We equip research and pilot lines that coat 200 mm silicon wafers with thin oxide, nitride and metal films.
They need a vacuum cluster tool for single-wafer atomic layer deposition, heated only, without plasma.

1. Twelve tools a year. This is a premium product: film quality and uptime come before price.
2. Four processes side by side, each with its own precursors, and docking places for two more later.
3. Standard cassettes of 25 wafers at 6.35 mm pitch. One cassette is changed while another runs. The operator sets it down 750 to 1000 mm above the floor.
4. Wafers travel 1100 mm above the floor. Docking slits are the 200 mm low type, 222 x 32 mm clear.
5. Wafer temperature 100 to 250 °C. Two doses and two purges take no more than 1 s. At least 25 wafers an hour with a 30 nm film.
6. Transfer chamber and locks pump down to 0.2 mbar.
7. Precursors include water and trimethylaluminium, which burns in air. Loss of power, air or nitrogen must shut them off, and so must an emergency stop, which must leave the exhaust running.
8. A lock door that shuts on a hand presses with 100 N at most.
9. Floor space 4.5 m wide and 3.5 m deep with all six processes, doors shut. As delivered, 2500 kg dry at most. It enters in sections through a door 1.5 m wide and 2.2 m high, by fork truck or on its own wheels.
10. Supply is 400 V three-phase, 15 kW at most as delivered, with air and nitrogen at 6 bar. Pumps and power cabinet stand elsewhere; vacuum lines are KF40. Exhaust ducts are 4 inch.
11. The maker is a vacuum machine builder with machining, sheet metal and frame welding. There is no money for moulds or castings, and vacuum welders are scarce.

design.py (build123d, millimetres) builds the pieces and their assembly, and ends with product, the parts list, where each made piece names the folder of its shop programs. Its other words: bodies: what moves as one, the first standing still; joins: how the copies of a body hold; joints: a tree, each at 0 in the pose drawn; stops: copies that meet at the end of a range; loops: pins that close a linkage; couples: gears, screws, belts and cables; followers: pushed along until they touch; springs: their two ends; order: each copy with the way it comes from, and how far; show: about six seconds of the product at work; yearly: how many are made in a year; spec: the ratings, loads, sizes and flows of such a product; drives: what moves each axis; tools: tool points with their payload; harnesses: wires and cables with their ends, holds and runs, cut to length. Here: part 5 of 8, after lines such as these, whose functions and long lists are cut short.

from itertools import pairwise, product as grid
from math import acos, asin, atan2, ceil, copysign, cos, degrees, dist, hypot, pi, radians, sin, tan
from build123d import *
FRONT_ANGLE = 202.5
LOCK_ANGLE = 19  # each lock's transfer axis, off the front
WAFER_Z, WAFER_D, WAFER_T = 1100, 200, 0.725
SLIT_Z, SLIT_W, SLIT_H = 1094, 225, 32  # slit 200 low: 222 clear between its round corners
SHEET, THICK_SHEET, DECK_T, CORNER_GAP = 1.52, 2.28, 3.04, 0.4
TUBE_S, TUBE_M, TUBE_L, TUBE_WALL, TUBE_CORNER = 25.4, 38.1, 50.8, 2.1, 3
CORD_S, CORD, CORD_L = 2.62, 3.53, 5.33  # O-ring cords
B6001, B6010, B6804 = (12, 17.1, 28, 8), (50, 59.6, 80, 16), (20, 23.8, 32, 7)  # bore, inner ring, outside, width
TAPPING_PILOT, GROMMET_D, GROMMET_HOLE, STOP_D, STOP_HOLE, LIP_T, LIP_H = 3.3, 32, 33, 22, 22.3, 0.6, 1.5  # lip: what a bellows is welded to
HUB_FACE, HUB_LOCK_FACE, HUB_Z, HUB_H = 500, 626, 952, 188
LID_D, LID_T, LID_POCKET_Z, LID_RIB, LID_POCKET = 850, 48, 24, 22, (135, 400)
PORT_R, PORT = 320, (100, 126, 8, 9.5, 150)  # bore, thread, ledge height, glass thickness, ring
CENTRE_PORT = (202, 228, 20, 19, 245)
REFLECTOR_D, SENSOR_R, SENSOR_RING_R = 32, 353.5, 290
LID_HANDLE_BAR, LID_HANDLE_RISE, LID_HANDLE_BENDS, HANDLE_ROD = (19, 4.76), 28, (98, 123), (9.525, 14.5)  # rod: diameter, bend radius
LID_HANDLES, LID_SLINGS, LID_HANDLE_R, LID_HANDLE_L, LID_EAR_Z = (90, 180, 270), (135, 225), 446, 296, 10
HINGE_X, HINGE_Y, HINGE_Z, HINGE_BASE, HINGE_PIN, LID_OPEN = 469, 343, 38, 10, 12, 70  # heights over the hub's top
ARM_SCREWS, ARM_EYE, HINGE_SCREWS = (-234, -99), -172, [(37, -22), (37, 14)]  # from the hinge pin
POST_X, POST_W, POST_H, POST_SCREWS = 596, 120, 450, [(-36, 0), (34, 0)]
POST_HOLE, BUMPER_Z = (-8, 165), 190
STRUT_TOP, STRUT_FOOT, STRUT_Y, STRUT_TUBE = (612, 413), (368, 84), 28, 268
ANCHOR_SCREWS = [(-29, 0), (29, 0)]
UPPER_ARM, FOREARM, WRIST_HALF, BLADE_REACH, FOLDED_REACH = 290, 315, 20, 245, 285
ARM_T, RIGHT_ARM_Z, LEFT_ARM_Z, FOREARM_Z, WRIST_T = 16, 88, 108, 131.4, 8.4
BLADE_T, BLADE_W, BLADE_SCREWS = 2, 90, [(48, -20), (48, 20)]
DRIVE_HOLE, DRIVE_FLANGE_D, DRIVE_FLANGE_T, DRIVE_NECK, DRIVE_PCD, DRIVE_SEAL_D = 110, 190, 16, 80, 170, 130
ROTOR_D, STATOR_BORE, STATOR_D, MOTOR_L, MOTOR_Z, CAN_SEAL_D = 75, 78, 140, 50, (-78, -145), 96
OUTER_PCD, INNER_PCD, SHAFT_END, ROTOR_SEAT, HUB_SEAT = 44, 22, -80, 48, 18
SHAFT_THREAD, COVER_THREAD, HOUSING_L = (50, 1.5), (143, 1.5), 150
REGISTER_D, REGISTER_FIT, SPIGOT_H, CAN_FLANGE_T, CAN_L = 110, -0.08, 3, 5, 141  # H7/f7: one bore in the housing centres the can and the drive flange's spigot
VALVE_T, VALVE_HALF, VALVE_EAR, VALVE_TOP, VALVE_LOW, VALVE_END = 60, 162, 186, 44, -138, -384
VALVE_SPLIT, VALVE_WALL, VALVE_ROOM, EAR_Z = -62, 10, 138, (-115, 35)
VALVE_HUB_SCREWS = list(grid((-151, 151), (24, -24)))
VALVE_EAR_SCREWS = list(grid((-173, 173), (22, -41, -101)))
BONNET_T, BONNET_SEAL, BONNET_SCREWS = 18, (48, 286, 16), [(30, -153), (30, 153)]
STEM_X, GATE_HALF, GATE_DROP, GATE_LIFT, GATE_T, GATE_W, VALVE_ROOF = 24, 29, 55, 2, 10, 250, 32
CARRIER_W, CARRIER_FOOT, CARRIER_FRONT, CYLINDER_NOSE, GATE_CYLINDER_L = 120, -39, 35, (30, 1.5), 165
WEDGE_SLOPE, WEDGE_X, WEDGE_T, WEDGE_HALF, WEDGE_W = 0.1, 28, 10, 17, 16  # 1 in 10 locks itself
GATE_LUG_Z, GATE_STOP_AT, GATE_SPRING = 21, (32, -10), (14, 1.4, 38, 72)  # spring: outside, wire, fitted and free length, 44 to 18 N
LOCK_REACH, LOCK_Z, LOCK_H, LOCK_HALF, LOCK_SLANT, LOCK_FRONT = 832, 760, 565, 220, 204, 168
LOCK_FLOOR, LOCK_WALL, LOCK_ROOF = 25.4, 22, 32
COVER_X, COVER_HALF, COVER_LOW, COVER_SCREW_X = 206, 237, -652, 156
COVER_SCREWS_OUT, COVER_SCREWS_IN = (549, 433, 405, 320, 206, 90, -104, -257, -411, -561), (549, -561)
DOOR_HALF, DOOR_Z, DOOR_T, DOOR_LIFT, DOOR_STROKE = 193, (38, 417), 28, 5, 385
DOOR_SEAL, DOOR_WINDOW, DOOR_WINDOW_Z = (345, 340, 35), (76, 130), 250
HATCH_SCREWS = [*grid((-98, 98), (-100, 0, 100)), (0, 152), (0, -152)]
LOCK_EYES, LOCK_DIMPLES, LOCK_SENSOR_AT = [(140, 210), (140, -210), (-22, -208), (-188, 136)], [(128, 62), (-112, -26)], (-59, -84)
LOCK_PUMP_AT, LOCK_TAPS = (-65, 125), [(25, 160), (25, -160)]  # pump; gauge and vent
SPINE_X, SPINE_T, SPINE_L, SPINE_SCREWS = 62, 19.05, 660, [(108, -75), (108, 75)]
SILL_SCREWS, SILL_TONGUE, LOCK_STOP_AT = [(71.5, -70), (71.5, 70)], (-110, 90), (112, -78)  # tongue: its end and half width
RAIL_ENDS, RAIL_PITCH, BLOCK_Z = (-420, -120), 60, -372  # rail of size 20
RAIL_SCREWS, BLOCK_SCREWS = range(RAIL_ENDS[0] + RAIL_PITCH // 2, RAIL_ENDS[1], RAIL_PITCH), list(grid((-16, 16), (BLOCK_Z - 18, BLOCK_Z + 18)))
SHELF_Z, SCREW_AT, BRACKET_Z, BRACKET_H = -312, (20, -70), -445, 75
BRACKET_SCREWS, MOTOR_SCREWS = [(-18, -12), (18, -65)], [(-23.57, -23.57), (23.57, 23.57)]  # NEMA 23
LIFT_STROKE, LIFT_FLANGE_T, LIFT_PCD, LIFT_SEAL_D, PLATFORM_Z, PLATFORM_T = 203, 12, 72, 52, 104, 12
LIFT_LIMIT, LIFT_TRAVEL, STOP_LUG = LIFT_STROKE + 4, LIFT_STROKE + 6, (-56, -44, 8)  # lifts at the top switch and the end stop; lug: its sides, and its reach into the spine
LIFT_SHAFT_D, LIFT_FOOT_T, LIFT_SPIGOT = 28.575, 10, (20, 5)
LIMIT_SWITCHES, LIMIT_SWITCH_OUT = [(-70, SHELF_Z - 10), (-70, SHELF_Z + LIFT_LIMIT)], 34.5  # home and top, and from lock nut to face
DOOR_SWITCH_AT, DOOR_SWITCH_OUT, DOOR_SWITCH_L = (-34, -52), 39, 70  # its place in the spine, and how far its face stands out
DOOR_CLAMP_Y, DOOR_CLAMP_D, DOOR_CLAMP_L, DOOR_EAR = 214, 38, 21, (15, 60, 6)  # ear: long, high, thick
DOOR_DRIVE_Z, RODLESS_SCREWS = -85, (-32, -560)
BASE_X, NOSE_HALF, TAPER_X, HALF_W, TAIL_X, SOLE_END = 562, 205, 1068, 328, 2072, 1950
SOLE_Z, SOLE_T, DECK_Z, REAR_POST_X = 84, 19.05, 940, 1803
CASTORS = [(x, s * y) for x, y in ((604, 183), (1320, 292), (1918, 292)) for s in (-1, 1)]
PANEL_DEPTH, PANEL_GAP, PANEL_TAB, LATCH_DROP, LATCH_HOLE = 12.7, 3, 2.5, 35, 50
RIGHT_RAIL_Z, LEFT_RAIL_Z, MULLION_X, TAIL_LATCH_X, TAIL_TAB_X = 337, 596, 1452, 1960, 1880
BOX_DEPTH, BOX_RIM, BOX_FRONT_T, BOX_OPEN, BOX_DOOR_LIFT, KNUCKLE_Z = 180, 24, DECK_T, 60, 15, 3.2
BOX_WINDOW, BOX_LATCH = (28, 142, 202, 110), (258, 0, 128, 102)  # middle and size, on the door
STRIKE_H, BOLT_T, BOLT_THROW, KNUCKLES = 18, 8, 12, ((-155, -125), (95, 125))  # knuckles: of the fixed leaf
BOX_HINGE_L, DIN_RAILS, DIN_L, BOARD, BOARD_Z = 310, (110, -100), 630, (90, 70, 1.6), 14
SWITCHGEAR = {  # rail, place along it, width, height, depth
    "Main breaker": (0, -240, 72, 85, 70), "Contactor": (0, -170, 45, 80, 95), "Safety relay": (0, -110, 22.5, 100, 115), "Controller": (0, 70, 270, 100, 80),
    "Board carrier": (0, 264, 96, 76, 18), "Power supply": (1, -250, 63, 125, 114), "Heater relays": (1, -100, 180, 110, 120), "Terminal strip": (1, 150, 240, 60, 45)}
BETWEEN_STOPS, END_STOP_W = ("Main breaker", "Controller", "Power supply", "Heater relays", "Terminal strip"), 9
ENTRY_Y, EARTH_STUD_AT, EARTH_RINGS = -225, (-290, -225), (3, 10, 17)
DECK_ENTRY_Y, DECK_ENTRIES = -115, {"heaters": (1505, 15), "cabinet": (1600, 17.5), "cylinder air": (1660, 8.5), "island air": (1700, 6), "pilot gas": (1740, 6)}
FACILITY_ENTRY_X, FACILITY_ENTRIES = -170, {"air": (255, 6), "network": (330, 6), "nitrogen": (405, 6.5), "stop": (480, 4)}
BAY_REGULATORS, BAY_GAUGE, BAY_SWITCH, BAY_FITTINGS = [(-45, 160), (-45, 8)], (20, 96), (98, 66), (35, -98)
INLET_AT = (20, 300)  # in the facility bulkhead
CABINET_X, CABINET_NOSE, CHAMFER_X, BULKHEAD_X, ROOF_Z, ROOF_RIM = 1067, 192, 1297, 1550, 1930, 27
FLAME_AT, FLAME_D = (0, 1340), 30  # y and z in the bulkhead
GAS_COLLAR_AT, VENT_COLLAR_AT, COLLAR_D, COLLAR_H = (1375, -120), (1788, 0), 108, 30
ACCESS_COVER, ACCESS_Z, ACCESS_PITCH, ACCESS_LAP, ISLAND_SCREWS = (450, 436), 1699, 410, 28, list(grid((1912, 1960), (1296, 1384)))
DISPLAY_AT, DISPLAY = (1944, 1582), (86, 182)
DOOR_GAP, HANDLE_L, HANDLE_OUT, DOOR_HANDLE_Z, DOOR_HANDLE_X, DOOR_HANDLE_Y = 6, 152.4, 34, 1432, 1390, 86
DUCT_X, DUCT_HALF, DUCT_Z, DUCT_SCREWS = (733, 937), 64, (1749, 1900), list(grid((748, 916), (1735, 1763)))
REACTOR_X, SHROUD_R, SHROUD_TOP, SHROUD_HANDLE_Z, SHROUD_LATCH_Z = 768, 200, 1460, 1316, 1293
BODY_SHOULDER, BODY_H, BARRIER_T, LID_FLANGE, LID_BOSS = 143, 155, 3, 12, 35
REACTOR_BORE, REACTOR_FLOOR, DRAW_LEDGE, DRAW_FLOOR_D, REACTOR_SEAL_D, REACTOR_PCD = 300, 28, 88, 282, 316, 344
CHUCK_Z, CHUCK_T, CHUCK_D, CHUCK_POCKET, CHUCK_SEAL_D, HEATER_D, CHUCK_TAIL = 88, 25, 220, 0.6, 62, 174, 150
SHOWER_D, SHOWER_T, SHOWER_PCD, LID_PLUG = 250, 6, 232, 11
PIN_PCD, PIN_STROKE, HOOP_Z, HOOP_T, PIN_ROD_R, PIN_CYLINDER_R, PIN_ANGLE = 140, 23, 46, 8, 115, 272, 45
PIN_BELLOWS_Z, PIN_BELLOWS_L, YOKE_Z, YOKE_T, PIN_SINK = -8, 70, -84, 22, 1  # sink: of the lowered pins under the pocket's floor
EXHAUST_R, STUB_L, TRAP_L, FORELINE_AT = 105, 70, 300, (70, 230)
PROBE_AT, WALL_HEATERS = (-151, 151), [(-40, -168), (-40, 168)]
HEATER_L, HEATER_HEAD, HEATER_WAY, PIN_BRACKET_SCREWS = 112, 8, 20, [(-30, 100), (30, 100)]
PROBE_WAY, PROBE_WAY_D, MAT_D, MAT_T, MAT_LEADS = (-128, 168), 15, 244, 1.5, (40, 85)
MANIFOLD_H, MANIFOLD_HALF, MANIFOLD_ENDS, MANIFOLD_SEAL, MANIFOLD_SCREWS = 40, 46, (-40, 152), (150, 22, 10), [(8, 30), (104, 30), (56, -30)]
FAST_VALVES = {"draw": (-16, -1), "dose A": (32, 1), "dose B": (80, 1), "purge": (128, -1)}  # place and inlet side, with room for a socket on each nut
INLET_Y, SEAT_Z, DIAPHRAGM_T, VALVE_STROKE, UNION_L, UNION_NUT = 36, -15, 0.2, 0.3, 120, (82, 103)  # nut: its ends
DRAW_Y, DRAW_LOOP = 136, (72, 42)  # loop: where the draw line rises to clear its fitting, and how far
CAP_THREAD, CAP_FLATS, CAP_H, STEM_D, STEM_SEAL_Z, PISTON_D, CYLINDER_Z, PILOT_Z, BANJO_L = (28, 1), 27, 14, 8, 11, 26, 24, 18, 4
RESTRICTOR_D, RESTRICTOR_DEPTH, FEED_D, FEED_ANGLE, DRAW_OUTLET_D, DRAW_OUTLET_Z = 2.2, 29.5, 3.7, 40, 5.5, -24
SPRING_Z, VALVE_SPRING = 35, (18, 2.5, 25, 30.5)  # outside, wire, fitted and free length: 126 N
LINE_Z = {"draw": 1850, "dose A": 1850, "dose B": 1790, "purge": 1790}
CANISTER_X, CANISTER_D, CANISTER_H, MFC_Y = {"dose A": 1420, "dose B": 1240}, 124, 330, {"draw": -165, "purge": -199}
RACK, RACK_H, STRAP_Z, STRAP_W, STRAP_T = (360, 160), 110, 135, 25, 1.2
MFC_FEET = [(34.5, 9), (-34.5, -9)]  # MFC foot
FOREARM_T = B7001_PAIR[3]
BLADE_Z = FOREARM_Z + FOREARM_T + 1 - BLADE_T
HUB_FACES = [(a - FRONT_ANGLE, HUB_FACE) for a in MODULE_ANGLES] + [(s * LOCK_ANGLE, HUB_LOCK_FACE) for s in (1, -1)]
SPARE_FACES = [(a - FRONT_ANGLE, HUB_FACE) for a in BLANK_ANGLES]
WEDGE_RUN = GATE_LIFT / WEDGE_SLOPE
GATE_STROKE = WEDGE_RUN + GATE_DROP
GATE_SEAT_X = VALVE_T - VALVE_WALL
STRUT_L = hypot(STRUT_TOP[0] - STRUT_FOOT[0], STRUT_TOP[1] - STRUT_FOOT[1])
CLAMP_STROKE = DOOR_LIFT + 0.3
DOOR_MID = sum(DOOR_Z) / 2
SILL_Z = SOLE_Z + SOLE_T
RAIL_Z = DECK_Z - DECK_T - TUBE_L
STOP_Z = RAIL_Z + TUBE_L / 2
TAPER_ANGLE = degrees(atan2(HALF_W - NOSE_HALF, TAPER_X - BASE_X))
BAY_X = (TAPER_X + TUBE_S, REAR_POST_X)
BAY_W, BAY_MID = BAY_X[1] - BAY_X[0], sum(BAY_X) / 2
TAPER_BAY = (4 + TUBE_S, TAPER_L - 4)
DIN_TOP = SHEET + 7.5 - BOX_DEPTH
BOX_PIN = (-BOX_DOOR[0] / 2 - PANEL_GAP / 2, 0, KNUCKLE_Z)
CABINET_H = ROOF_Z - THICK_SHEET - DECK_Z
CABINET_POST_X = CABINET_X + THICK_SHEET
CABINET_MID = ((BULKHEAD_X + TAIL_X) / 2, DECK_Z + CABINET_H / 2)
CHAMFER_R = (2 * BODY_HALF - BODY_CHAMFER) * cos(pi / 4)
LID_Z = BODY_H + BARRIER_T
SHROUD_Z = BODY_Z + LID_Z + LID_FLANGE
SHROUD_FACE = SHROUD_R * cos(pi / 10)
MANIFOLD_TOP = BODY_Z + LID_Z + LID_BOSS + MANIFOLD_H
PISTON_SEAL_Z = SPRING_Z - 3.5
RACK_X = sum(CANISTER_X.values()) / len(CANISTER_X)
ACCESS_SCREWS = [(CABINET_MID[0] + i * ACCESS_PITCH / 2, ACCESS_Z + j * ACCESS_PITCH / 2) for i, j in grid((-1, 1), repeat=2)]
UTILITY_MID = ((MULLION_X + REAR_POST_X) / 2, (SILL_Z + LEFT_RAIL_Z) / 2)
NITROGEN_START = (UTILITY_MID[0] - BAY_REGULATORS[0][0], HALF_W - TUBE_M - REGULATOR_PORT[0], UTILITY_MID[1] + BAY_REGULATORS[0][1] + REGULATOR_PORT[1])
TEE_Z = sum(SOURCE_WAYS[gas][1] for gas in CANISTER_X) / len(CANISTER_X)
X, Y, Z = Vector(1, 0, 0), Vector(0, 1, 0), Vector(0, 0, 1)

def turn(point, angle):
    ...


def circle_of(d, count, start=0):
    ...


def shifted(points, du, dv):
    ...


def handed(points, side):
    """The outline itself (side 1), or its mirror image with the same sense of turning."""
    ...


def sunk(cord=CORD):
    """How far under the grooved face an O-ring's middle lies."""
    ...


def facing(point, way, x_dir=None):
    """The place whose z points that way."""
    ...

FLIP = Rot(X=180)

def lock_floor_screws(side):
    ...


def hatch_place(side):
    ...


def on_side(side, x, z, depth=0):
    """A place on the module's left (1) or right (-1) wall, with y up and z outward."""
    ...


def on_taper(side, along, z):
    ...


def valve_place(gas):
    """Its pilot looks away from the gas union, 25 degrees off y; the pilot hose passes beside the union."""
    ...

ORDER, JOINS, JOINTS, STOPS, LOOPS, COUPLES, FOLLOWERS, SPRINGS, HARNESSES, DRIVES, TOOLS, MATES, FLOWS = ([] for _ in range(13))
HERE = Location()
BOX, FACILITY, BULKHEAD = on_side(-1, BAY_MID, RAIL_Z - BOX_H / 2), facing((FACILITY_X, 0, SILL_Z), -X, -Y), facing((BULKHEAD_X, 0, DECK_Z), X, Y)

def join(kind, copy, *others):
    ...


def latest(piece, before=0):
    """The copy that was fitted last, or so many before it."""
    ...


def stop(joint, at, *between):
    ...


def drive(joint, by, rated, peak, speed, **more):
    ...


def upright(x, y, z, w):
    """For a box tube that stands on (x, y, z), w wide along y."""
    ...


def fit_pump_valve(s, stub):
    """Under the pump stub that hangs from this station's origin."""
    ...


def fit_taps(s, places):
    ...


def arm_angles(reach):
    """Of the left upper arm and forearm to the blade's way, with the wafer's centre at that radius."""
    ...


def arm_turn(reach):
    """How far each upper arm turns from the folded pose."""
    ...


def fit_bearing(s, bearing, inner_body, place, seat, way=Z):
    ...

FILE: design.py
def fit_robot(s):
    """The right arm turns with the outer shaft (swing); the left arm, on the inner shaft, closes on it (reach)."""
    upper, fore = arm_angles(FOLDED_REACH)
    right = s.joint("swing", "hinge", (0, 0, DRIVE_NECK), Z, [-180, 320])
    left = right.joint("reach", "hinge", (0, 0, DRIVE_NECK), -Z, [0, round(2 * arm_turn(LOCK_REACH) + 1)])
    bench = s.aside()
    flange = bench.put("Drive flange")
    rings = [fit_bearing(bench, "Bearing 6010", "swing", Pos(0, 0, z), flange, way) for z, way in ((DRIVE_NECK - B6010[3], Z), (-DRIVE_FLANGE_T, -Z))]
    outer = bench.on("swing").put("Outer shaft", Rot(Z=-upper))
    join("press", outer, *rings)
    bench.on("swing").put("Shaft nut", Pos(0, 0, -DRIVE_FLANGE_T), -Z)
    rotors = [bench.on("swing").put("Torque motor rotor", Pos(0, 0, MOTOR_Z[0]), -Z)]
    join("glue", rotors[0], outer)
    rings = [fit_bearing(bench.on("swing"), "Bearing 6804", "reach", Pos(0, 0, z), outer, way) for z, way in ((RIGHT_ARM_Z - B6804[3], Z), (SHAFT_END, -Z))]
    inner = bench.on("reach").put("Inner shaft", Rot(Z=upper), Z, 260)
    hub = bench.on("reach").put("Rotor hub", Pos(0, 0, MOTOR_Z[1]), -Z)
    join("press", inner, hub)
    join("glue", inner, *rings)  # a slip fit with vacuum epoxy, which leaves the thin rings their play
    rotors.append(bench.on("reach").put("Torque motor rotor", Pos(0, 0, MOTOR_Z[1]), -Z))
    join("glue", rotors[1], hub)
    bench.put("Can O-ring", Pos(0, 0, sunk() - DRIVE_FLANGE_T - SPIGOT_H), -Z)
    bench.put("Vacuum can", Pos(0, 0, -DRIVE_FLANGE_T - SPIGOT_H), -Z)
    housing = bench.put("Motor housing", Pos(0, 0, -DRIVE_FLANGE_T), -Z)
    stators = [bench.put("Torque motor stator", place, -Z) for place in (Pos(0, 0, MOTOR_Z[0]), Pos(0, 0, MOTOR_Z[1] + MOTOR_L) * FLIP)]
    join("glue", housing, *stators)  # frameless motors are bonded, with vacuum epoxy
    bench.put("Motor cover", Pos(0, 0, -DRIVE_FLANGE_T - HOUSING_L), -Z)
    bench.put("Drive O-ring", Pos(0, 0, sunk()))
    way_out = [Z * -150, Vector(turn((800, 0), FRONT_ANGLE))]
    s.bring("robot drive", bench, path=way_out)
    s.screws("Cap screw M8x40", circle_of(DRIVE_PCD, 4, 45), -DRIVE_FLANGE_T - 10, -Z, path=[Z * -80, *way_out])
    drive("swing", [stators[0], rotors[0]], 8, 24, 120)
    drive("reach", [stators[1], rotors[1]], 8, 24, 240, **{"with": "swing"})

    for arm, piece, side, z, pcd in ((right, "Upper arm right", -1, RIGHT_ARM_Z, OUTER_PCD), (left, "Upper arm left", 1, LEFT_ARM_Z, INNER_PCD)):
        arm = arm.at(Pos(0, 0, z) * Rot(Z=side * upper))
        arm.put(piece)
        arm.screws("Vented screw M4x16", circle_of(pcd, 3, 60), 10)
    x, middle, top = FOLDED_REACH - BLADE_REACH, FOREARM_Z + FOREARM_T / 2, FOREARM_Z + FOREARM_T
    elbows = {side: turn((UPPER_ARM, 0), side * upper) for side in (1, -1)}
    elbow = left.joint("left forearm", "hinge", (*elbows[1], middle), Z)
    wrist = elbow.joint("wrist", "hinge", (x, WRIST_HALF, middle), Z)
    wrist.joint("right forearm", "hinge", (x, -WRIST_HALF, middle), Z)
    LOOPS.append({"between": ["right forearm", "swing"], "at": s.point(*elbows[-1], middle), "axis": s.way(Z)})
    bench, gears = wrist.aside(), []
    bench.put("Wrist plate", Pos(x, 0, top))
    for body, arm, side in (("left forearm", "reach", 1), ("right forearm", "swing", -1)):
        link, pivot = s.aside().on(body), Pos(x, side * WRIST_HALF, FOREARM_Z)
        forearm = link.put("Forearm", pivot * Rot(Z=side * fore))
        gears.append(link.put("Wrist gear", pivot * Rot(Z=side * fore), -Z))
        join("glue", gears[-1], forearm)  # vacuum epoxy; a press fit would close the bearing seat within
        fit_bearing(link, "Arm bearing", arm, Pos(*elbows[side], FOREARM_Z), forearm, -Z)
        fit_bearing(link, "Arm bearing", "wrist", pivot, forearm)
        bench.bring(body, link, -Z)
        bench.put("Arm pivot", pivot * FLIP, -Z)
    COUPLES.append({"follows": "right forearm", "drive": "wrist", "ratio": 1, "between": gears[::-1]})
    blade = bench.put("Blade", Pos(FOLDED_REACH, 0, BLADE_Z), -Z)
    bench.screws("Button screw M4x8", shifted(BLADE_SCREWS, x, 0), BLADE_Z, -Z)
    s.bring("forearms and blade", bench)
    left.put("Arm pivot", Pos(*elbows[1], top))
    right.put("Arm pivot", Pos(*elbows[-1], top))
    join("rests", wrist.put("Wafer", Pos(FOLDED_REACH, 0, WAFER_Z - HUB_Z)), blade)
    TOOLS.append({"on": blade, "at": s.point(FOLDED_REACH, 0, WAFER_Z - HUB_Z), "payload_kg": 0.5})


def fit_hub_lid(s):
    s.put("Hub lid O-ring", Pos(0, 0, -sunk(CORD_L)))
    lid = s.joint("hub lid", "hinge", (HINGE_X, 0, HINGE_Z), Y, [0, LID_OPEN], holds_by=["Gas spring tube-1", "Gas spring rod-1"])
    bench = lid.aside()
    plate = bench.put("Hub lid")
    windows = [("Centre", CENTRE_PORT, HERE, False)]
    windows += [("Port", PORT, Rot(Z=face[0]) * Pos(PORT_R, 0), face in HUB_FACES) for face in HUB_FACES + SPARE_FACES]
    for kind, (_, _, ledge, thick, _), place, sensed in windows:
        port = bench.at(place * Pos(0, 0, ledge))
        port.put(f"{kind} O-ring", Pos(0, 0, -sunk()))
        glass = port.put(f"{kind} glass")
        port.put(f"{kind} ring", Pos(0, 0, thick))
        if sensed:
            join("glue", port.put("Port reflector", Pos(SENSOR_R - PORT_R, 0, thick)), glass)
    for angle in LID_HANDLES:
        ear = bench.at(Rot(Z=angle) * Pos(LID_HANDLE_R, 0, LID_T))
        ear.put("Lid handle")
        ear.screws("Cap screw M6x16", circle_of(LID_HANDLE_L, 2, 90), LID_HANDLE_BAR[1])
    bench.put("Strut anchor", Pos(STRUT_FOOT[0], 0, LID_T))
    bench.screws("Cap screw M8x25", shifted(ANCHOR_SCREWS, STRUT_FOOT[0], 0), LID_T + 12)
    blocks = {}
    for side in (1, -1):
        arm = bench.put("Hinge arm", Pos(HINGE_X, side * HINGE_Y, HINGE_Z))
        bench.screws("Cap screw M8x25", [(HINGE_X + x, side * HINGE_Y) for x in ARM_SCREWS], LID_T + 12)
        blocks[side] = s.put("Hinge block", Pos(HINGE_X, side * HINGE_Y))
        s.screws("Cap screw M8x25", shifted(HINGE_SCREWS, HINGE_X, side * HINGE_Y), HINGE_BASE)
    s.bring("hub lid", bench)
    for side in (1, -1):
        join("press", s.put("Hinge pin", facing((HINGE_X, side * HINGE_Y - 35, HINGE_Z), Y), Y * side), blocks[side])
    stop("hub lid", 0, plate, "Hub chamber-1")
    stop("hub lid", LID_OPEN, arm, blocks[-1])
    s.put("Lid post", Pos(POST_X, 0))
    s.screws("Cap screw M10x100", shifted(POST_SCREWS, POST_X, 0), -80, -Z)
    s.put("Lid bumper", facing((POST_X - POST_W / 2, 0, BUMPER_Z), -X), -X, 30)
    top, foot = (Vector(x, STRUT_Y, z) for x, z in (STRUT_TOP, STRUT_FOOT))
    tube = s.joint("strut tube", "hinge", top, Y)
    tube.joint("strut rod", "slide", (top + foot) / 2, (top - foot).normalized())
    LOOPS.append({"between": ["strut rod", "hub lid"], "at": s.point(*foot), "axis": s.way(Y)})
    tube.unit("Gas spring tube", "Gas spring rod", "strut rod", facing(top, Y, foot - top), Y, offset=Pos(STRUT_L, 0))
    s.put("Pivot screw", facing(top + Y * 4, Y), Y)
    lid.put("Pivot screw", facing(foot + Y * 4, Y), Y)


def fit_slot_valve(s, name):
    """The gate rises until its lug meets the roof; the carrier goes on and wedges it onto the outer wall with 2000 N. Opening, it lifts off first."""
    lower, unseat, run = f"{name} gate", f"{name} gate seat", Vector(-GATE_LIFT, 0, WEDGE_RUN)
    carriage = s.joint(lower, "slide", (STEM_X, 0, VALVE_LOW - BONNET_T), -Z, [0, GATE_STROKE])
    carriage.joint(unseat, "slide", (WEDGE_X, (CARRIER_W + WEDGE_W) / 2, 0), run.normalized(), [0, round(run.length, 2)])
    works = s.aside()
    bonnet = works.put("Slot valve bonnet")
    bellows = works.weld("Gate bellows", Pos(STEM_X, 0, VALVE_LOW), [bonnet])
    s.spring(bellows, (STEM_X, 0, VALVE_LOW), lower, (STEM_X, 0, CARRIER_FOOT))
    carrier = works.on(lower).put("Gate carrier")
    cylinder = works.unit("Gate cylinder case", "Gate cylinder rod", lower, Pos(STEM_X, 0, VALVE_LOW - BONNET_T), -Z)
    join("glue", cylinder[1], carrier)  # threadlocker, on the air side of the bellows
    drive(lower, cylinder, 630, 750, 100, brake=True)
    seat = (STEM_X, 0, GATE_LUG_Z - GATE_SPRING[2])
    carriage.spring(works.on(lower).put("Gate spring", Pos(*seat)), seat, unseat, (STEM_X, 0, GATE_LUG_Z))
    gate = works.on(unseat).put("Gate", path=[run * ((GATE_HALF + WEDGE_HALF + 1) / WEDGE_RUN), Z * 60])
    stop(unseat, round(run.length, 2), *works.on(unseat).screws("Vented screw M5x5", [GATE_STOP_AT], GATE_SEAT_X - GATE_T, -X, path=[X * -60]), carrier)
    join("glue", works.on(unseat).put("Slit O-ring", facing((GATE_SEAT_X - sunk(), 0, 0), X, Y), X), gate)  # bonded, so that the seat cannot pull it out
    works.put("Bonnet O-ring", Pos(VALVE_T / 2, 0, VALVE_SPLIT - sunk(CORD_S)))
    bench = s.aside()
    FOLLOWERS.append({"joint": unseat, "between": [gate, bench.put("Slot valve body")], "toward": 1})
    bench.bring(f"{name} gate and bonnet", works, -Z)
    bench.put("Slot valve cover", Pos(0, 0, VALVE_LOW - BONNET_T), -Z)
    bench.screws("Cap screw M6x110", BONNET_SCREWS, VALVE_LOW - BONNET_T - SHEET, -Z)
    bench.put("Face O-ring", facing((sunk(), 0, 0), X, Y), -X)
    bench.put("Slit O-ring", facing((VALVE_T - sunk(), 0, 0), X, Y), X)
    s.bring(f"{name} slot valve", bench, X)
    s.screws("Cap screw M6x45", VALVE_HUB_SCREWS, 33, X)


def fit_elevator(s, name, side):
    """Under a lock's floor."""
    lift, screw = f"{name} elevator", f"{name} screw"
    car = s.joint(lift, "slide", (SPINE_X - 10, 0, BLOCK_Z), Z, [0, LIFT_TRAVEL])
    s.joint(screw, "hinge", (*SCREW_AT, BRACKET_Z), Z)
    bench = s.aside()
    flange = bench.put("Elevator flange")
    bellows = bench.weld("Elevator bellows", Pos(0, 0, SHELF_Z + LIFT_FOOT_T), [flange], -Z)
    s.spring(bellows, (0, 0, -LIFT_FLANGE_T - LIP_H), lift, (0, 0, SHELF_Z + LIFT_FOOT_T))
    ram = car.aside().at(Pos(0, 0, SHELF_Z) * Rot(Z=side * LOCK_ANGLE))
    foot = ram.put("Elevator foot")
    ram.weld("Elevator shaft", Pos(0, 0, LIFT_FOOT_T), [foot])
    bench.bring(f"{name} shaft", ram, -Z, 450)
    carriage = bench.on(lift).put("Elevator carriage", Pos(0, 0, SHELF_Z), -Z)
    bench.on(lift).put("Nut M12", Pos(0, 0, SHELF_Z - 20) * FLIP * Rot(Z=30), -Z)
    bench.put("Elevator O-ring", Pos(0, 0, -sunk()))
    s.bring(f"{name} shaft and bellows", bench, -Z)
    s.screws("Cap screw M5x20", circle_of(LIFT_PCD, 3, 60), -LIFT_FLANGE_T, -Z)
    nut, spindle = car.unit("Ball nut", "Ball screw", screw, Pos(*SCREW_AT, SHELF_Z - 20), -Z, 400, offset=Pos(0, 0, BRACKET_Z - SHELF_Z + 20))
    car.screws("Cap screw M5x20", shifted(circle_of(38, 2, 90), *SCREW_AT), SHELF_Z - 30, -Z)
    COUPLES.append({"follows": screw, "drive": lift, "ratio": 72, "between": [spindle, nut], "unit": True})

    bench = s.aside()
    spine = bench.put("Elevator spine")
    for end in (0, LIFT_TRAVEL):
        stop(lift, end, carriage, spine)
    _, runner = bench.unit("Guide rail", "Guide block", lift, Pos(SPINE_X, 0), -X, offset=Pos(0, 0, BLOCK_Z))
    bench.screws("Cap screw M5x20", [(0, z) for z in RAIL_SCREWS[2:]], SPINE_X - 9, -X)
    bench.screws("Cap screw M5x20", [(0, z) for z in RAIL_SCREWS[:2]], SPINE_X - 9, -X, aside={runner: s.way(Z * 2 * RAIL_PITCH)})
    bench.step([bench.copy("Limit switch", facing((SPINE_X + SPINE_T - LIMIT_SWITCH_OUT, y, z), X)) for y, z in LIMIT_SWITCHES], X, 60)
    bench.put("Door safety switch", facing((SPINE_X + SPINE_T + DOOR_SWITCH_OUT, *DOOR_SWITCH_AT), -X), -X, 80)
    s.bring(f"{name} spine", bench, X)
    s.screws("Cap screw M8x30", SPINE_SCREWS, -19, -Z)
    car.screws("Cap screw M5x20", BLOCK_SCREWS, SPINE_X - 42, -X)

    bench = s.aside().at(Pos(*SCREW_AT, BRACKET_Z))
    ring = fit_bearing(bench, "Bearing 6001", screw, Pos(0, 0, -B6001[3]), bench.put("Motor bracket"))
    bench.put("Bearing retainer")
    s.bring(f"{name} motor bracket", bench, -Z)
    s.screws("Cap screw M6x30", shifted(BRACKET_SCREWS, SCREW_AT[1], BRACKET_Z), SPINE_X + SPINE_T, X)
    s.on(screw).put("Screw nut", Pos(*SCREW_AT, BRACKET_Z - B6001[3]), -Z, 100)
    motor = bench.aside().at(Pos(0, 0, -BRACKET_H))
    case, shaft = motor.unit("Elevator motor case", "Elevator motor shaft", screw)
    join("clamp", motor.on(screw).put("Shaft coupling", Pos(0, 0, 23)), shaft, spindle)
    s.bring(f"{name} motor", motor, -Z)
    s.screws("Cap screw M5x12", shifted(MOTOR_SCREWS, *SCREW_AT), BRACKET_Z - BRACKET_H - 5, -Z)
    join("press", ring, spindle)
    drive(lift, [case, shaft], 1200, 1900, 40, brake=True)

    table = car.at(Rot(Z=side * LOCK_ANGLE) * Pos(0, 0, PLATFORM_Z))
    platform = table.put("Cassette platform")
    table.screws("Vented screw M8x16", [(0, 0)], 3.5)
    cassette = table.put("Cassette", Pos(0, 0, PLATFORM_T))
    join("rests", cassette, platform)
    TOOLS.append({"on": platform, "at": table.point(0, 0, PLATFORM_T), "payload_kg": 3})


def door_clamps(name, stroke=0):
    return {f"{name} door {hand} clamp": stroke for hand in ("right", "left")}


def fit_lock_door(s, name):
    """Two clamps, level with the middle of its seal, press the door shut. Let go, it is shifted off the seal and sinks behind the front cover.
    It rises on 3.4 bar, which leaves under 70 N beyond its weight for a hand in the doorway."""
    lower, unseat, back = f"{name} door", f"{name} door seat", SPINE_X + SPINE_T
    for clamp, side in zip(door_clamps(name), (1, -1)):
        at = (LOCK_FRONT, side * DOOR_CLAMP_Y, DOOR_MID)
        s.joint(clamp, "slide", Vector(at) + X * 12, X, [0, CLAMP_STROKE])
        drive(clamp, s.unit("Door clamp case", "Door clamp rod", clamp, facing(at, X, Y), X), 370, 430, 20)
    slide = s.joint(lower, "slide", (back + 20, 0, DOOR_DRIVE_Z), -Z, [0, DOOR_STROKE], after={**door_clamps(name, CLAMP_STROKE), unseat: DOOR_LIFT})
    door = slide.joint(unseat, "slide", (back + 70, 0, DOOR_DRIVE_Z), X, [0, DOOR_LIFT], after=door_clamps(name, CLAMP_STROKE))
    drive(lower, s.unit("Door cylinder case", "Door cylinder slide", lower, Pos(back, 0), X, offset=Pos(0, 0, DOOR_DRIVE_Z)), 160, 167, 150, brake=True)
    s.screws("Cap screw M6x30", [(0, z) for z in RODLESS_SCREWS], back + 18, X)
    shifter = slide.unit("Door shifter case", "Door shifter plate", unseat, facing((back + 52, 0, DOOR_DRIVE_Z), X, Y), X, offset=Pos(0, 0, LOCK_FRONT + 12 - back - 52))
    drive(unseat, shifter, 90, 120, 20)
    slide.screws("Cap screw M6x45", [(y, DOOR_DRIVE_Z) for y in (-33, 33)], back + 87, X)
    bench = door.aside().at(facing((LOCK_FRONT, 0, 0), X, Y))
    plate = bench.put("Lock door")
    join("glue", bench.put("Door glass", Pos(0, DOOR_WINDOW_Z, DOOR_T - 8)), plate)
    join("glue", bench.put("Door O-ring", Pos(0, DOOR_MID, sunk(CORD_L)), -Z), plate)  # bonded, so that it stays in the open door
    s.bring(lower, bench, path=[X * DOOR_LIFT, Z * 80, X * 300], aside={latest("Door clamp rod", k): s.way(X * CLAMP_STROKE) for k in (0, 1)})
    door.screws("Cap screw M6x16", [(0, DOOR_DRIVE_Z + z) for z in (-18, 18)], LOCK_FRONT + DOOR_T - 9, X)


def fit_lock(front, side):
    hand = "right" if side > 0 else "left"
    name = f"{hand} lock"
    valve = front.at(Rot(Z=side * LOCK_ANGLE) * Pos(HUB_LOCK_FACE, 0, SLIT_Z))
    s = front.aside().at(Pos(*turn((LOCK_REACH, 0), side * LOCK_ANGLE), LOCK_Z))
    floor = s.put(f"Lock floor {hand}")
    port = s.at(Pos(LOCK_PUMP_AT[0], side * LOCK_PUMP_AT[1]) * Rot(Z=180 + side * LOCK_ANGLE))
    fit_pump_valve(port, port.weld("Pump stub", Pos(0, 0, -STUB_L) * FLIP, [floor], -Z))
    fit_taps(s, LOCK_TAPS)
    s.put("Wafer sensor", Pos(*handed([LOCK_SENSOR_AT], side)[0]) * Rot(Z=side * -30), -Z, 40)  # sees a wafer that has slid out of the cassette
    fit_elevator(s, name, side)
    s.put("Lock floor O-ring", Pos(0, 0, LOCK_FLOOR - sunk()) * (HERE if side > 0 else FLIP), Z, 400)
    s.put(f"Lock chamber {hand}", HERE, Z, 400)
    s.screws("Cap screw M6x30", lock_floor_screws(side), 7, -Z)
    hatch = s.at(hatch_place(side))
    hatch.put("Hatch O-ring", Pos(0, 0, sunk()))
    hatch.put("Lock hatch")
    hatch.screws("Cap screw M5x12", HATCH_SCREWS, 4)
    s.step([s.copy("Eye bolt", Pos(*p, LOCK_H)) for p in handed(LOCK_EYES, side)])
    s.put("Lock reflector", Pos(LOCK_SENSOR_AT[0], side * LOCK_SENSOR_AT[1], LOCK_H - 24) * Rot(Z=90 + side * (LOCK_ANGLE - 90)))
    fit_lock_door(s, name)
    s.put("Lock sill", Pos(0, 0, -SPINE_L), -Z)
    s.screws("Cap screw M6x16", SILL_SCREWS, -SPINE_L - 4.76, -Z)
    s.put(f"Lock front {hand}", facing((COVER_X, 0, 0), X, Y), X)
    skirt = s.put(f"Lock skirt {hand}", HERE, -X, 450)
    if side < 0:
        join("clamp", s.put("Stop button", facing((LOCK_STOP_AT[0], SHEET - COVER_HALF, LOCK_STOP_AT[1]), -Y, X), -Y, 80), skirt)
    for way, heights in ((side, COVER_SCREWS_OUT), (-side, COVER_SCREWS_IN)):
        s.screws("Button screw M5x8", [(COVER_SCREW_X, z) for z in heights], way * COVER_HALF, Y * way)
    valve.bring(name, s, X, 400)
    valve.screws("Cap screw M8x20", VALVE_EAR_SCREWS, VALVE_T - VALVE_WALL, -X)
    wire_lock(s, name, side)


def fit_module_frame(s):
    """Gives the members that other pieces fasten to."""
    m = {"sole": s.put("Sole plate", Pos(REACTOR_X, 0, SOLE_Z))}
    sole, middle = [m["sole"]], RAIL_Z + TUBE_L / 2
    m["liner"] = s.weld("Frame liner", Pos(REACTOR_X, 0, SILL_Z), sole)
    for side in (1, -1):
        taper = Pos(BASE_X, side * NOSE_HALF) * Rot(Z=side * TAPER_ANGLE)
        turn_over = FLIP if side > 0 else HERE
        nose = s.weld("Frame post", taper * upright(TAPER_BAY[0] - TUBE_S / 2, -side * TUBE_M / 2, SILL_Z, TUBE_M), sole)
        m["post", side] = s.weld("Frame post", upright(TAPER_X + TUBE_S / 2, side * (HALF_W - TUBE_M / 2), SILL_Z, TUBE_M), sole)
        m["rear", side] = s.weld("Frame post", Pos(REAR_POST_X + TUBE_M / 2, side * (HALF_W - TUBE_S / 2)) * Rot(Z=90) * upright(0, 0, SILL_Z, TUBE_M), [*sole, m["liner"]])
        m["side", side] = s.weld("Side rail", Pos(TAPER_X, side * HALF_W, middle) * turn_over, [m["post", side], m["rear", side]])
        m["taper", side] = s.weld("Taper rail", taper * Pos(0, 0, middle) * turn_over, [nose, m["side", side]])
    nose = s.weld("Nose rail", Pos(BASE_X, NOSE_HALF, middle) * Rot(Z=-90), [m["taper", 1], m["taper", -1], m["liner"]])
    m["middle", -1] = s.weld("Middle rail", Pos(BAY_X[0], -HALF_W, RIGHT_RAIL_Z + TUBE_S / 2), [m["post", -1], m["rear", -1]], -Y)
    m["middle", 1] = s.weld("Middle rail", Pos(BAY_X[0], HALF_W - PANEL_DEPTH - TUBE_S / 2, LEFT_RAIL_Z) * Rot(X=90), [m["post", 1], m["rear", 1]], Y)
    mullion = s.weld("Mullion", upright(MULLION_X + TUBE_S / 2, HALF_W - TUBE_M / 2, SILL_Z, TUBE_M), [*sole, m["middle", 1]], Y)
    m["utility"] = s.at(on_side(1, *UTILITY_MID, TUBE_M)).weld("Utility panel", HERE, [mullion, m["middle", 1]], Y, 900)
    box = s.at(BOX)
    m["box"] = box.weld("Electric box", Pos(0, 0, -BOX_DEPTH) * Rot(Y=180), [m["middle", -1], m["side", -1]])
    m["rails"] = [box.weld("DIN rail", Pos(0, y, SHEET - BOX_DEPTH), [m["box"]]) for y in DIN_RAILS]
    box.weld("Earth stud", Pos(*EARTH_STUD_AT, SHEET - BOX_DEPTH), [m["box"]])
    front = box.weld("Box front", HERE, [m["box"], m["post", -1], m["rear", -1]])
    box.weld("Box hinge fixed leaf", Pos(*BOX_PIN), [front], path=[X * 30, Z * 60])
    m["deck"] = s.weld("Deck", Pos(REACTOR_X, 0, DECK_Z), [nose, *(m[rail] for rail in grid(("taper", "side"), (1, -1)))])
    s.step([s.copy("Castor", Pos(*p)) for p in CASTORS], -Z, 40)
    return m


def fit_services(s, m):
    """The bought parts that sit in holes of the welded frame."""
    bay, box = s.at(on_side(1, *UTILITY_MID, TUBE_M)), s.at(BOX)
    for piece, at in [*(("Regulator", p) for p in BAY_REGULATORS), ("Pressure gauge", BAY_GAUGE), ("Pressure switch", BAY_SWITCH), ("Air manifold", BAY_FITTINGS)]:
        join("clamp", bay.put(piece, Pos(*at)), m["utility"])
    join("clamp", s.put("Mains inlet", FACILITY * Pos(*INLET_AT, -SHEET) * FLIP, X), m["liner"])
    join("clamp", s.put("Stop button", facing((TAIL_X, 0, STOP_Z), X, Y), X), m["deck"])
    join("clamp", box.put("Cable entry", Pos(0, ENTRY_Y, SHEET - BOX_DEPTH), path=[Z * 40, Y * 30, Z * 200]), m["box"])
    join("clamp", s.put("Deck entry", Pos(BULKHEAD_X, DECK_ENTRY_Y, DECK_Z - DECK_T) * FLIP, path=[Z * -150, Y * 600]), m["deck"])
    join("clamp", s.put("Facility entry", FACILITY * Pos(FACILITY_ENTRY_X, 0, -SHEET) * Rot(Z=90) * FLIP, X), m["liner"])


def fit_latch(s, panel):
    """At this station's origin; its cam goes through the hole pointing down, and is turned up behind the rail."""
    latch = s.put("Panel latch", path=[Z * 13, Y * 19, Z * 60], turn={"at": s.point(0, 0, 0), "axis": s.way(Z), "angle": 180})
    join("clamp", latch, panel)


def fit_panel(s, piece, high):
    fit_latch(s.at(Pos(0, high - LATCH_DROP)), s.put(piece, path=[Y * (PANEL_TAB + 0.3), Z * 100]))


def fit_panels(s):
    for side in (1, -1):
        fit_panel(s.at(on_taper(side, sum(TAPER_BAY) / 2, SILL_Z)), "Taper panel", RAIL_Z - SILL_Z)
    fit_panel(s.at(on_side(-1, BAY_MID, SILL_Z)), "Low panel right", RIGHT_RAIL_Z - SILL_Z)
    fit_panel(s.at(on_side(1, (BAY_X[0] + MULLION_X) / 2, SILL_Z)), "Low panel left", LEFT_RAIL_Z - SILL_Z)
    fit_panel(s.at(on_side(1, BAY_MID, LEFT_RAIL_Z)), "High panel left", RAIL_Z - LEFT_RAIL_Z)
    fit_panel(s.at(facing((TAIL_X, 0, DECK_Z), X, Y)), "Cabinet back", CABINET_H - TUBE_L)
    s.put("Access cover", on_side(-1, CABINET_MID[0], ACCESS_Z), -Y)
    s.screws("Tapping screw 4.2x9.5", ACCESS_SCREWS[::2], -HALF_W - SHEET, -Y)
    s.screws("Button screw M4x8", ACCESS_SCREWS[1::2], -HALF_W - SHEET, -Y)
    tail = s.put("Tail cover", Pos(TAIL_X, 0, SILL_Z), path=[Z * (PANEL_TAB + 0.3), X * 300])
    for side in (1, -1):
        fit_latch(s.at(on_side(side, TAIL_LATCH_X, RAIL_Z - LATCH_DROP)), tail)


def fit_electrics(s, m):
    for piece, (rail, x, *_) in SWITCHGEAR.items():
        device = s.put(piece, Pos(x, DIN_RAILS[rail], DIN_TOP))
        if piece in BETWEEN_STOPS:
            join("clamp", device, m["rails"][rail])
        join("snap", device, m["rails"][rail])
    join("snap", s.put("Valve driver board", Pos(SWITCHGEAR["Board carrier"][1], DIN_RAILS[0], DIN_TOP + BOARD_Z)), latest("Board carrier"))


def fit_box_door(s, name):
    """It is lowered onto its pins while it stands open, and swung shut."""
    swing, bolt, ajar = f"{name} box door", f"{name} box latch", BOX_OPEN - 2
    door = s.joint(swing, "hinge", BOX_PIN, -Y, [0, BOX_OPEN], after={bolt: BOLT_THROW}, holds_by="hand", lifts_off=True)
    door.joint(bolt, "slide", (*BOX_LATCH[:2], -STRIKE_H - BOLT_T / 2), -X, [0, BOLT_THROW], holds_by="hand")
    bench = door.aside()
    sheet = bench.put("Box door")
    bench.weld("Box hinge door leaf", Pos(*BOX_PIN), [sheet], -X)
    join("glue", bench.put("Box window", Pos(*BOX_WINDOW[:2], -SHEET), -Z), sheet)
    s.bring(swing, bench, path=[Y * BOX_DOOR_LIFT, Z * 20, X * 1000], turn={"at": s.point(*BOX_PIN), "axis": s.way(-Y), "angle": ajar})
    tilt = {"at": s.point(BOX_LATCH[0] + BOX_LATCH[2] / 2, 0, 0), "axis": s.way(Y), "angle": 60}
    case, slider = door.unit("Paddle latch case", "Paddle latch bolt", bolt, Pos(*BOX_LATCH[:2]), path=[Z * 2, X * -20, Z * 100], turn=tilt)
    join("clamp", case, sheet)
    stop(bolt, BOLT_THROW, slider, case)


def fit_cabinet(s, m):
    """The sheet work over the deck, welded on before the frame is coated and fitted out."""
    m["shell"] = s.weld("Cabinet shell", Pos(BULKHEAD_X, 0, DECK_Z), [m["deck"]])
    m["cabinet post"] = s.weld("Cabinet post", Pos(CABINET_POST_X, 0, DECK_Z), [m["deck"]])
    s.weld("Duct back", Pos(DUCT_X[1], 0, DUCT_Z[0]), [m["cabinet post"]], -X)
    m["rack"] = s.weld("Canister rack", Pos(RACK_X, INLET_Y, DECK_Z + RACK_H), [m["deck"]])


def fit_reactor(s, name):
    """On the bench; gives its pump stub."""
    lift = f"{name} pins"
    body = s.put("Reactor body")
    stub = s.weld("Pump stub", Pos(EXHAUST_R, 0, -STUB_L) * FLIP, [body], -Z)
    for at in WALL_HEATERS:
        s.put("Wall heater", Pos(*at, HEATER_L) * FLIP, -Z)
    s.put("Reactor gauge", Pos(0, -EXHAUST_R), -Z, 40)
    s.put("Wall probe", facing((*PROBE_AT, BODY_SHOULDER), Z, Vector(PROBE_WAY) - Vector(PROBE_AT)))
    arm = s.at(Rot(Z=PIN_ANGLE))
    pins = arm.joint(lift, "slide", (PIN_CYLINDER_R, 0, BODY_SHOULDER + 40), Z, [0, PIN_STROKE])
    bench = arm.aside().at(Pos(PIN_ROD_R, 0))
    flange = bench.put("Lift flange")
    bellows = bench.weld("Lift bellows", Pos(0, 0, PIN_BELLOWS_Z - PIN_BELLOWS_L), [flange], -Z)
    bench.spring(bellows, (0, 0, PIN_BELLOWS_Z), lift, (0, 0, PIN_BELLOWS_Z - PIN_BELLOWS_L))
    bench.on(lift).put("Lift rod", Pos(0, 0, YOKE_Z), -Z)
    bench.put("Small O-ring", Pos(0, 0, -sunk(CORD_S)))
    s.bring(f"{name} lift rod", bench, -Z)
    top = arm.at(Pos(PIN_CYLINDER_R, 0, BODY_SHOULDER))
    top.put("Lift bracket", HERE, X)
    arm.screws("Cap screw M6x20", PIN_BRACKET_SCREWS, CHAMFER_R + 10, X)
    drive(lift, top.unit("Lift cylinder case", "Lift cylinder rod", lift, HERE, Z, 300), 630, 750, 20)
    top.put("Nose nut", Pos(0, 0, -12) * FLIP, -Z, 300)
    hoop = pins.put("Lift hoop", Pos(0, 0, HOOP_Z))
    pins.screws("Vented screw M4x16", [(PIN_ROD_R, 0)], HOOP_Z + HOOP_T)
    TOOLS.append({"on": hoop, "at": s.point(0, 0, CHUCK_Z + CHUCK_T), "payload_kg": 0.2})

    s.put("Chuck O-ring", Pos(0, 0, REACTOR_FLOOR - sunk()))
    bench = s.aside().at(Pos(0, 0, CHUCK_Z))
    chuck = bench.put("Chuck")
    bench.put("Chuck heater", HERE, -Z)
    join("braze", bench.put("Chuck stem", HERE, -Z), chuck)  # in vacuum, over the whole face: air reaches only the heater's groove
    s.bring(f"{name} chuck", bench)
    s.put("Stem nut", HERE, -Z)
    for pin in pins.step([s.on(lift).copy("Lift pin", Pos(*p, HOOP_Z + HOOP_T)) for p in circle_of(PIN_PCD, 3)]):
        join("rests", pin, hoop)
    s.mate(chuck, "wafer pocket 200", (0, 0, CHUCK_Z + CHUCK_T - CHUCK_POCKET), Z)
    s.put("Reactor O-ring", Pos(0, 0, BODY_H - sunk()))
    s.put("Thermal barrier", Pos(0, 0, BODY_H))
    bench = s.aside().at(Pos(0, 0, LID_Z))
    lid = bench.put("Reactor lid")
    bench.put("Reactor O-ring", Pos(0, 0, sunk()), -Z)
    bench.put("Showerhead", Pos(0, 0, -LID_PLUG) * FLIP, -Z)
    bench.screws("Vented countersunk screw M4x12", circle_of(SHOWER_PCD, 3), -LID_PLUG - SHOWER_T, -Z)
    bench.put("Draw fitting", Pos(FAST_VALVES["draw"][0], DRAW_Y, LID_BOSS))
    join("glue", bench.put("Lid heater", Pos(0, 0, LID_BOSS)), lid)
    s.bring(f"{name} reactor lid", bench)
    s.screws("Cap screw M6x30", circle_of(REACTOR_PCD, 4, 45), LID_Z + 17)
    return stub

def fit_manifold(s, name):
    """On the bench; gives each gas's union."""
    manifold = s.put("Valve manifold")
    s.weld("Draw line", Pos(FAST_VALVES["draw"][0], 0, DRAW_OUTLET_Z), [manifold], Y)
    unions = {gas: s.weld("Gas union", Pos(x, side * INLET_Y), [manifold]) for gas, (x, side) in FAST_VALVES.items()}
    for gas in FAST_VALVES:
        joint = f"{name} {gas} valve"
        valve = s.at(valve_place(gas))
        stem = valve.joint(joint, "slide", (0, 0, PISTON_SEAL_Z), Z, [0, VALVE_STROKE]).aside()
        valve.put("Diaphragm", Pos(0, 0, SEAT_Z))
        bonnet = valve.put("Valve bonnet")
        valve.put("Bonnet nut")
        piston = stem.put("Valve piston")
        stem.put("Small O-ring", Pos(0, 0, PISTON_SEAL_Z), Z, 40)
        stem.put("Stem O-ring", Pos(0, 0, STEM_SEAL_Z), -Z, 30)
        valve.bring(f"{joint} piston", stem)
        valve.spring(valve.put("Valve spring", Pos(0, 0, SPRING_Z)), (0, 0, SPRING_Z + VALVE_SPRING[2]), joint, (0, 0, SPRING_Z))
        valve.put("Valve cap")
        drive(joint, [bonnet, piston], 205, 300, 800)
    s.put("Manifold O-ring", Pos(FAST_VALVES["purge"][0] / 2, 0, sunk(CORD_S) - MANIFOLD_H), -Z)
    return unions


def fit_gas_supply(s, name, m, unions):
    s.put("Valve island", on_side(1, *[sum(v) / 4 for v in zip(*ISLAND_SCREWS)], SHEET), path=[Y * -100, Z * 700])
    s.screws("Button screw M4x8", ISLAND_SCREWS[1:3], HALF_W, Y)
    join("clamp", s.put("Exhaust monitor", on_side(1, *DISPLAY_AT), Y), m["shell"])
    join("clamp", s.put("Flame detector", facing((BULKHEAD_X - SHEET, *FLAME_AT), -X, -Y), -X, 80), m["shell"])
    sources = {gas: s.put("Canister", Pos(x, INLET_Y, DECK_Z), -Y, 500) for gas, x in CANISTER_X.items()}
    join("tie", s.put("Canister strap", Pos(RACK_X, INLET_Y, DECK_Z + STRAP_Z), in_place="tied"), m["rack"], *sources.values())
    for piece, gas in (("Precursor line B", "dose B"), ("Precursor line A", "dose A"), ("Purge gas line", "purge"), ("Draw gas line", "draw")):
        if gas in MFC_Y:
            sources[gas] = s.put("Flow controller", facing((BULKHEAD_X, MFC_Y[gas], LINE_Z[gas]), X, -Y))
            s.screws("Button screw M4x8", shifted(MFC_FEET, MFC_Y[gas], LINE_Z[gas]), BULKHEAD_X - SHEET, -X)
        x, side = FAST_VALVES[gas]
        s.weld(piece, Pos(REACTOR_X + x, side * INLET_Y, MANIFOLD_TOP + UNION_L), [unions[gas], sources[gas]], Z, 700)  # orbital, to the glands
    bench = s.aside()
    line = bench.put("Nitrogen line", Pos(NITROGEN_START))
    bench.weld("Purge tee", Pos(*NITROGEN_START[:2], TEE_Z), [line], -X)
    s.bring(f"{name} nitrogen line", bench, path=[Y * -12, Z * 1500])
    join("weld", line, latest("Regulator", 1), sources["draw"], sources["purge"])


def fit_guards(s, name, m):
    """Duct, roof, gas doors and shroud, all coated before they come."""
    s.put("Duct front", Pos(DUCT_X[0], 0, DUCT_Z[1]), -X, 400)
    for side in (1, -1):
        s.put("Duct side", facing((DUCT_X[0], side * (DUCT_HALF - SHEET / 2), DUCT_Z[0]), -Y, X), Y * side)
        s.screws("Button screw M4x8", DUCT_SCREWS, side * DUCT_HALF, Y * side)
    bench = s.aside()
    roof = bench.put("Roof", Pos(CHAMFER_X, 0, ROOF_Z))
    bench.weld("Vent collar", Pos(*VENT_COLLAR_AT, ROOF_Z), [roof])
    bench.weld("Gas collar", Pos(*GAS_COLLAR_AT, ROOF_Z), [roof])
    s.bring(f"{name} roof", bench, path=[X * -12, Z * 200])
    for hand, side in (("left", 1), ("right", -1)):
        catch = s.put("Door interlock", facing((BULKHEAD_X - SHEET, side * (HALF_W - 55), DOOR_HANDLE_Z), -X, Y * side), -X)
        join("clamp", catch, m["shell"])
        door = s.joint(f"{name} {hand} gas door", "slide", (CHAMFER_X, side * HALF_W, DECK_Z), Y * side, [0, 150], loose=True).aside()
        sheet = door.put(f"Gas door {hand}", Pos(CHAMFER_X, 0, DECK_Z))
        door.weld("Pull handle", on_side(side, DOOR_HANDLE_X, DOOR_HANDLE_Z), [sheet], Y * side)  # stud welded
        door.weld("Pull handle", facing((CABINET_X, side * DOOR_HANDLE_Y, DOOR_HANDLE_Z), -X, -Y), [sheet], -X)
        s.bring(door.body, door, Y * side, 400)
    axis, lever = s.at(Pos(REACTOR_X, 0)), f"{name} shroud latch"
    latch = facing((-SHROUD_FACE - 7, -36, SHROUD_LATCH_Z), -X, Y)
    for hand, side in (("left", 1), ("right", -1)):
        away = Vector(0, side * sin(radians(14)), cos(radians(14)))  # up past the probe, and out past the duct
        half = axis.joint(f"{name} {hand} shroud", "slide", (0, side * SHROUD_FACE, SHROUD_Z), away, [0, 130], loose=True, after={lever: 60}).aside()
        wall = half.put(f"Shroud {hand}", Pos(0, 0, SHROUD_Z))
        for angle in (72, 108):
            half.at(Rot(Z=side * angle)).weld("Pull handle", facing((SHROUD_FACE, 0, SHROUD_HANDLE_Z), X, Y), [wall], X)
        if side > 0:
            keeper = half.weld("Draw latch keeper", latch, [wall], -X)
        s.bring(half.body, half, path=[away * 130, Y * side * 300])
    right = axis.on(half.body).at(latch)
    base, hook = right.unit("Draw latch base", "Draw latch lever", lever)
    join("weld", base, wall)
    right.joint(lever, "hinge", (0, 0, 0), -Y, [0, 60], holds_by=[base, hook])
    stop(lever, 0, hook, keeper)
    stop(lever, 60, hook, base)
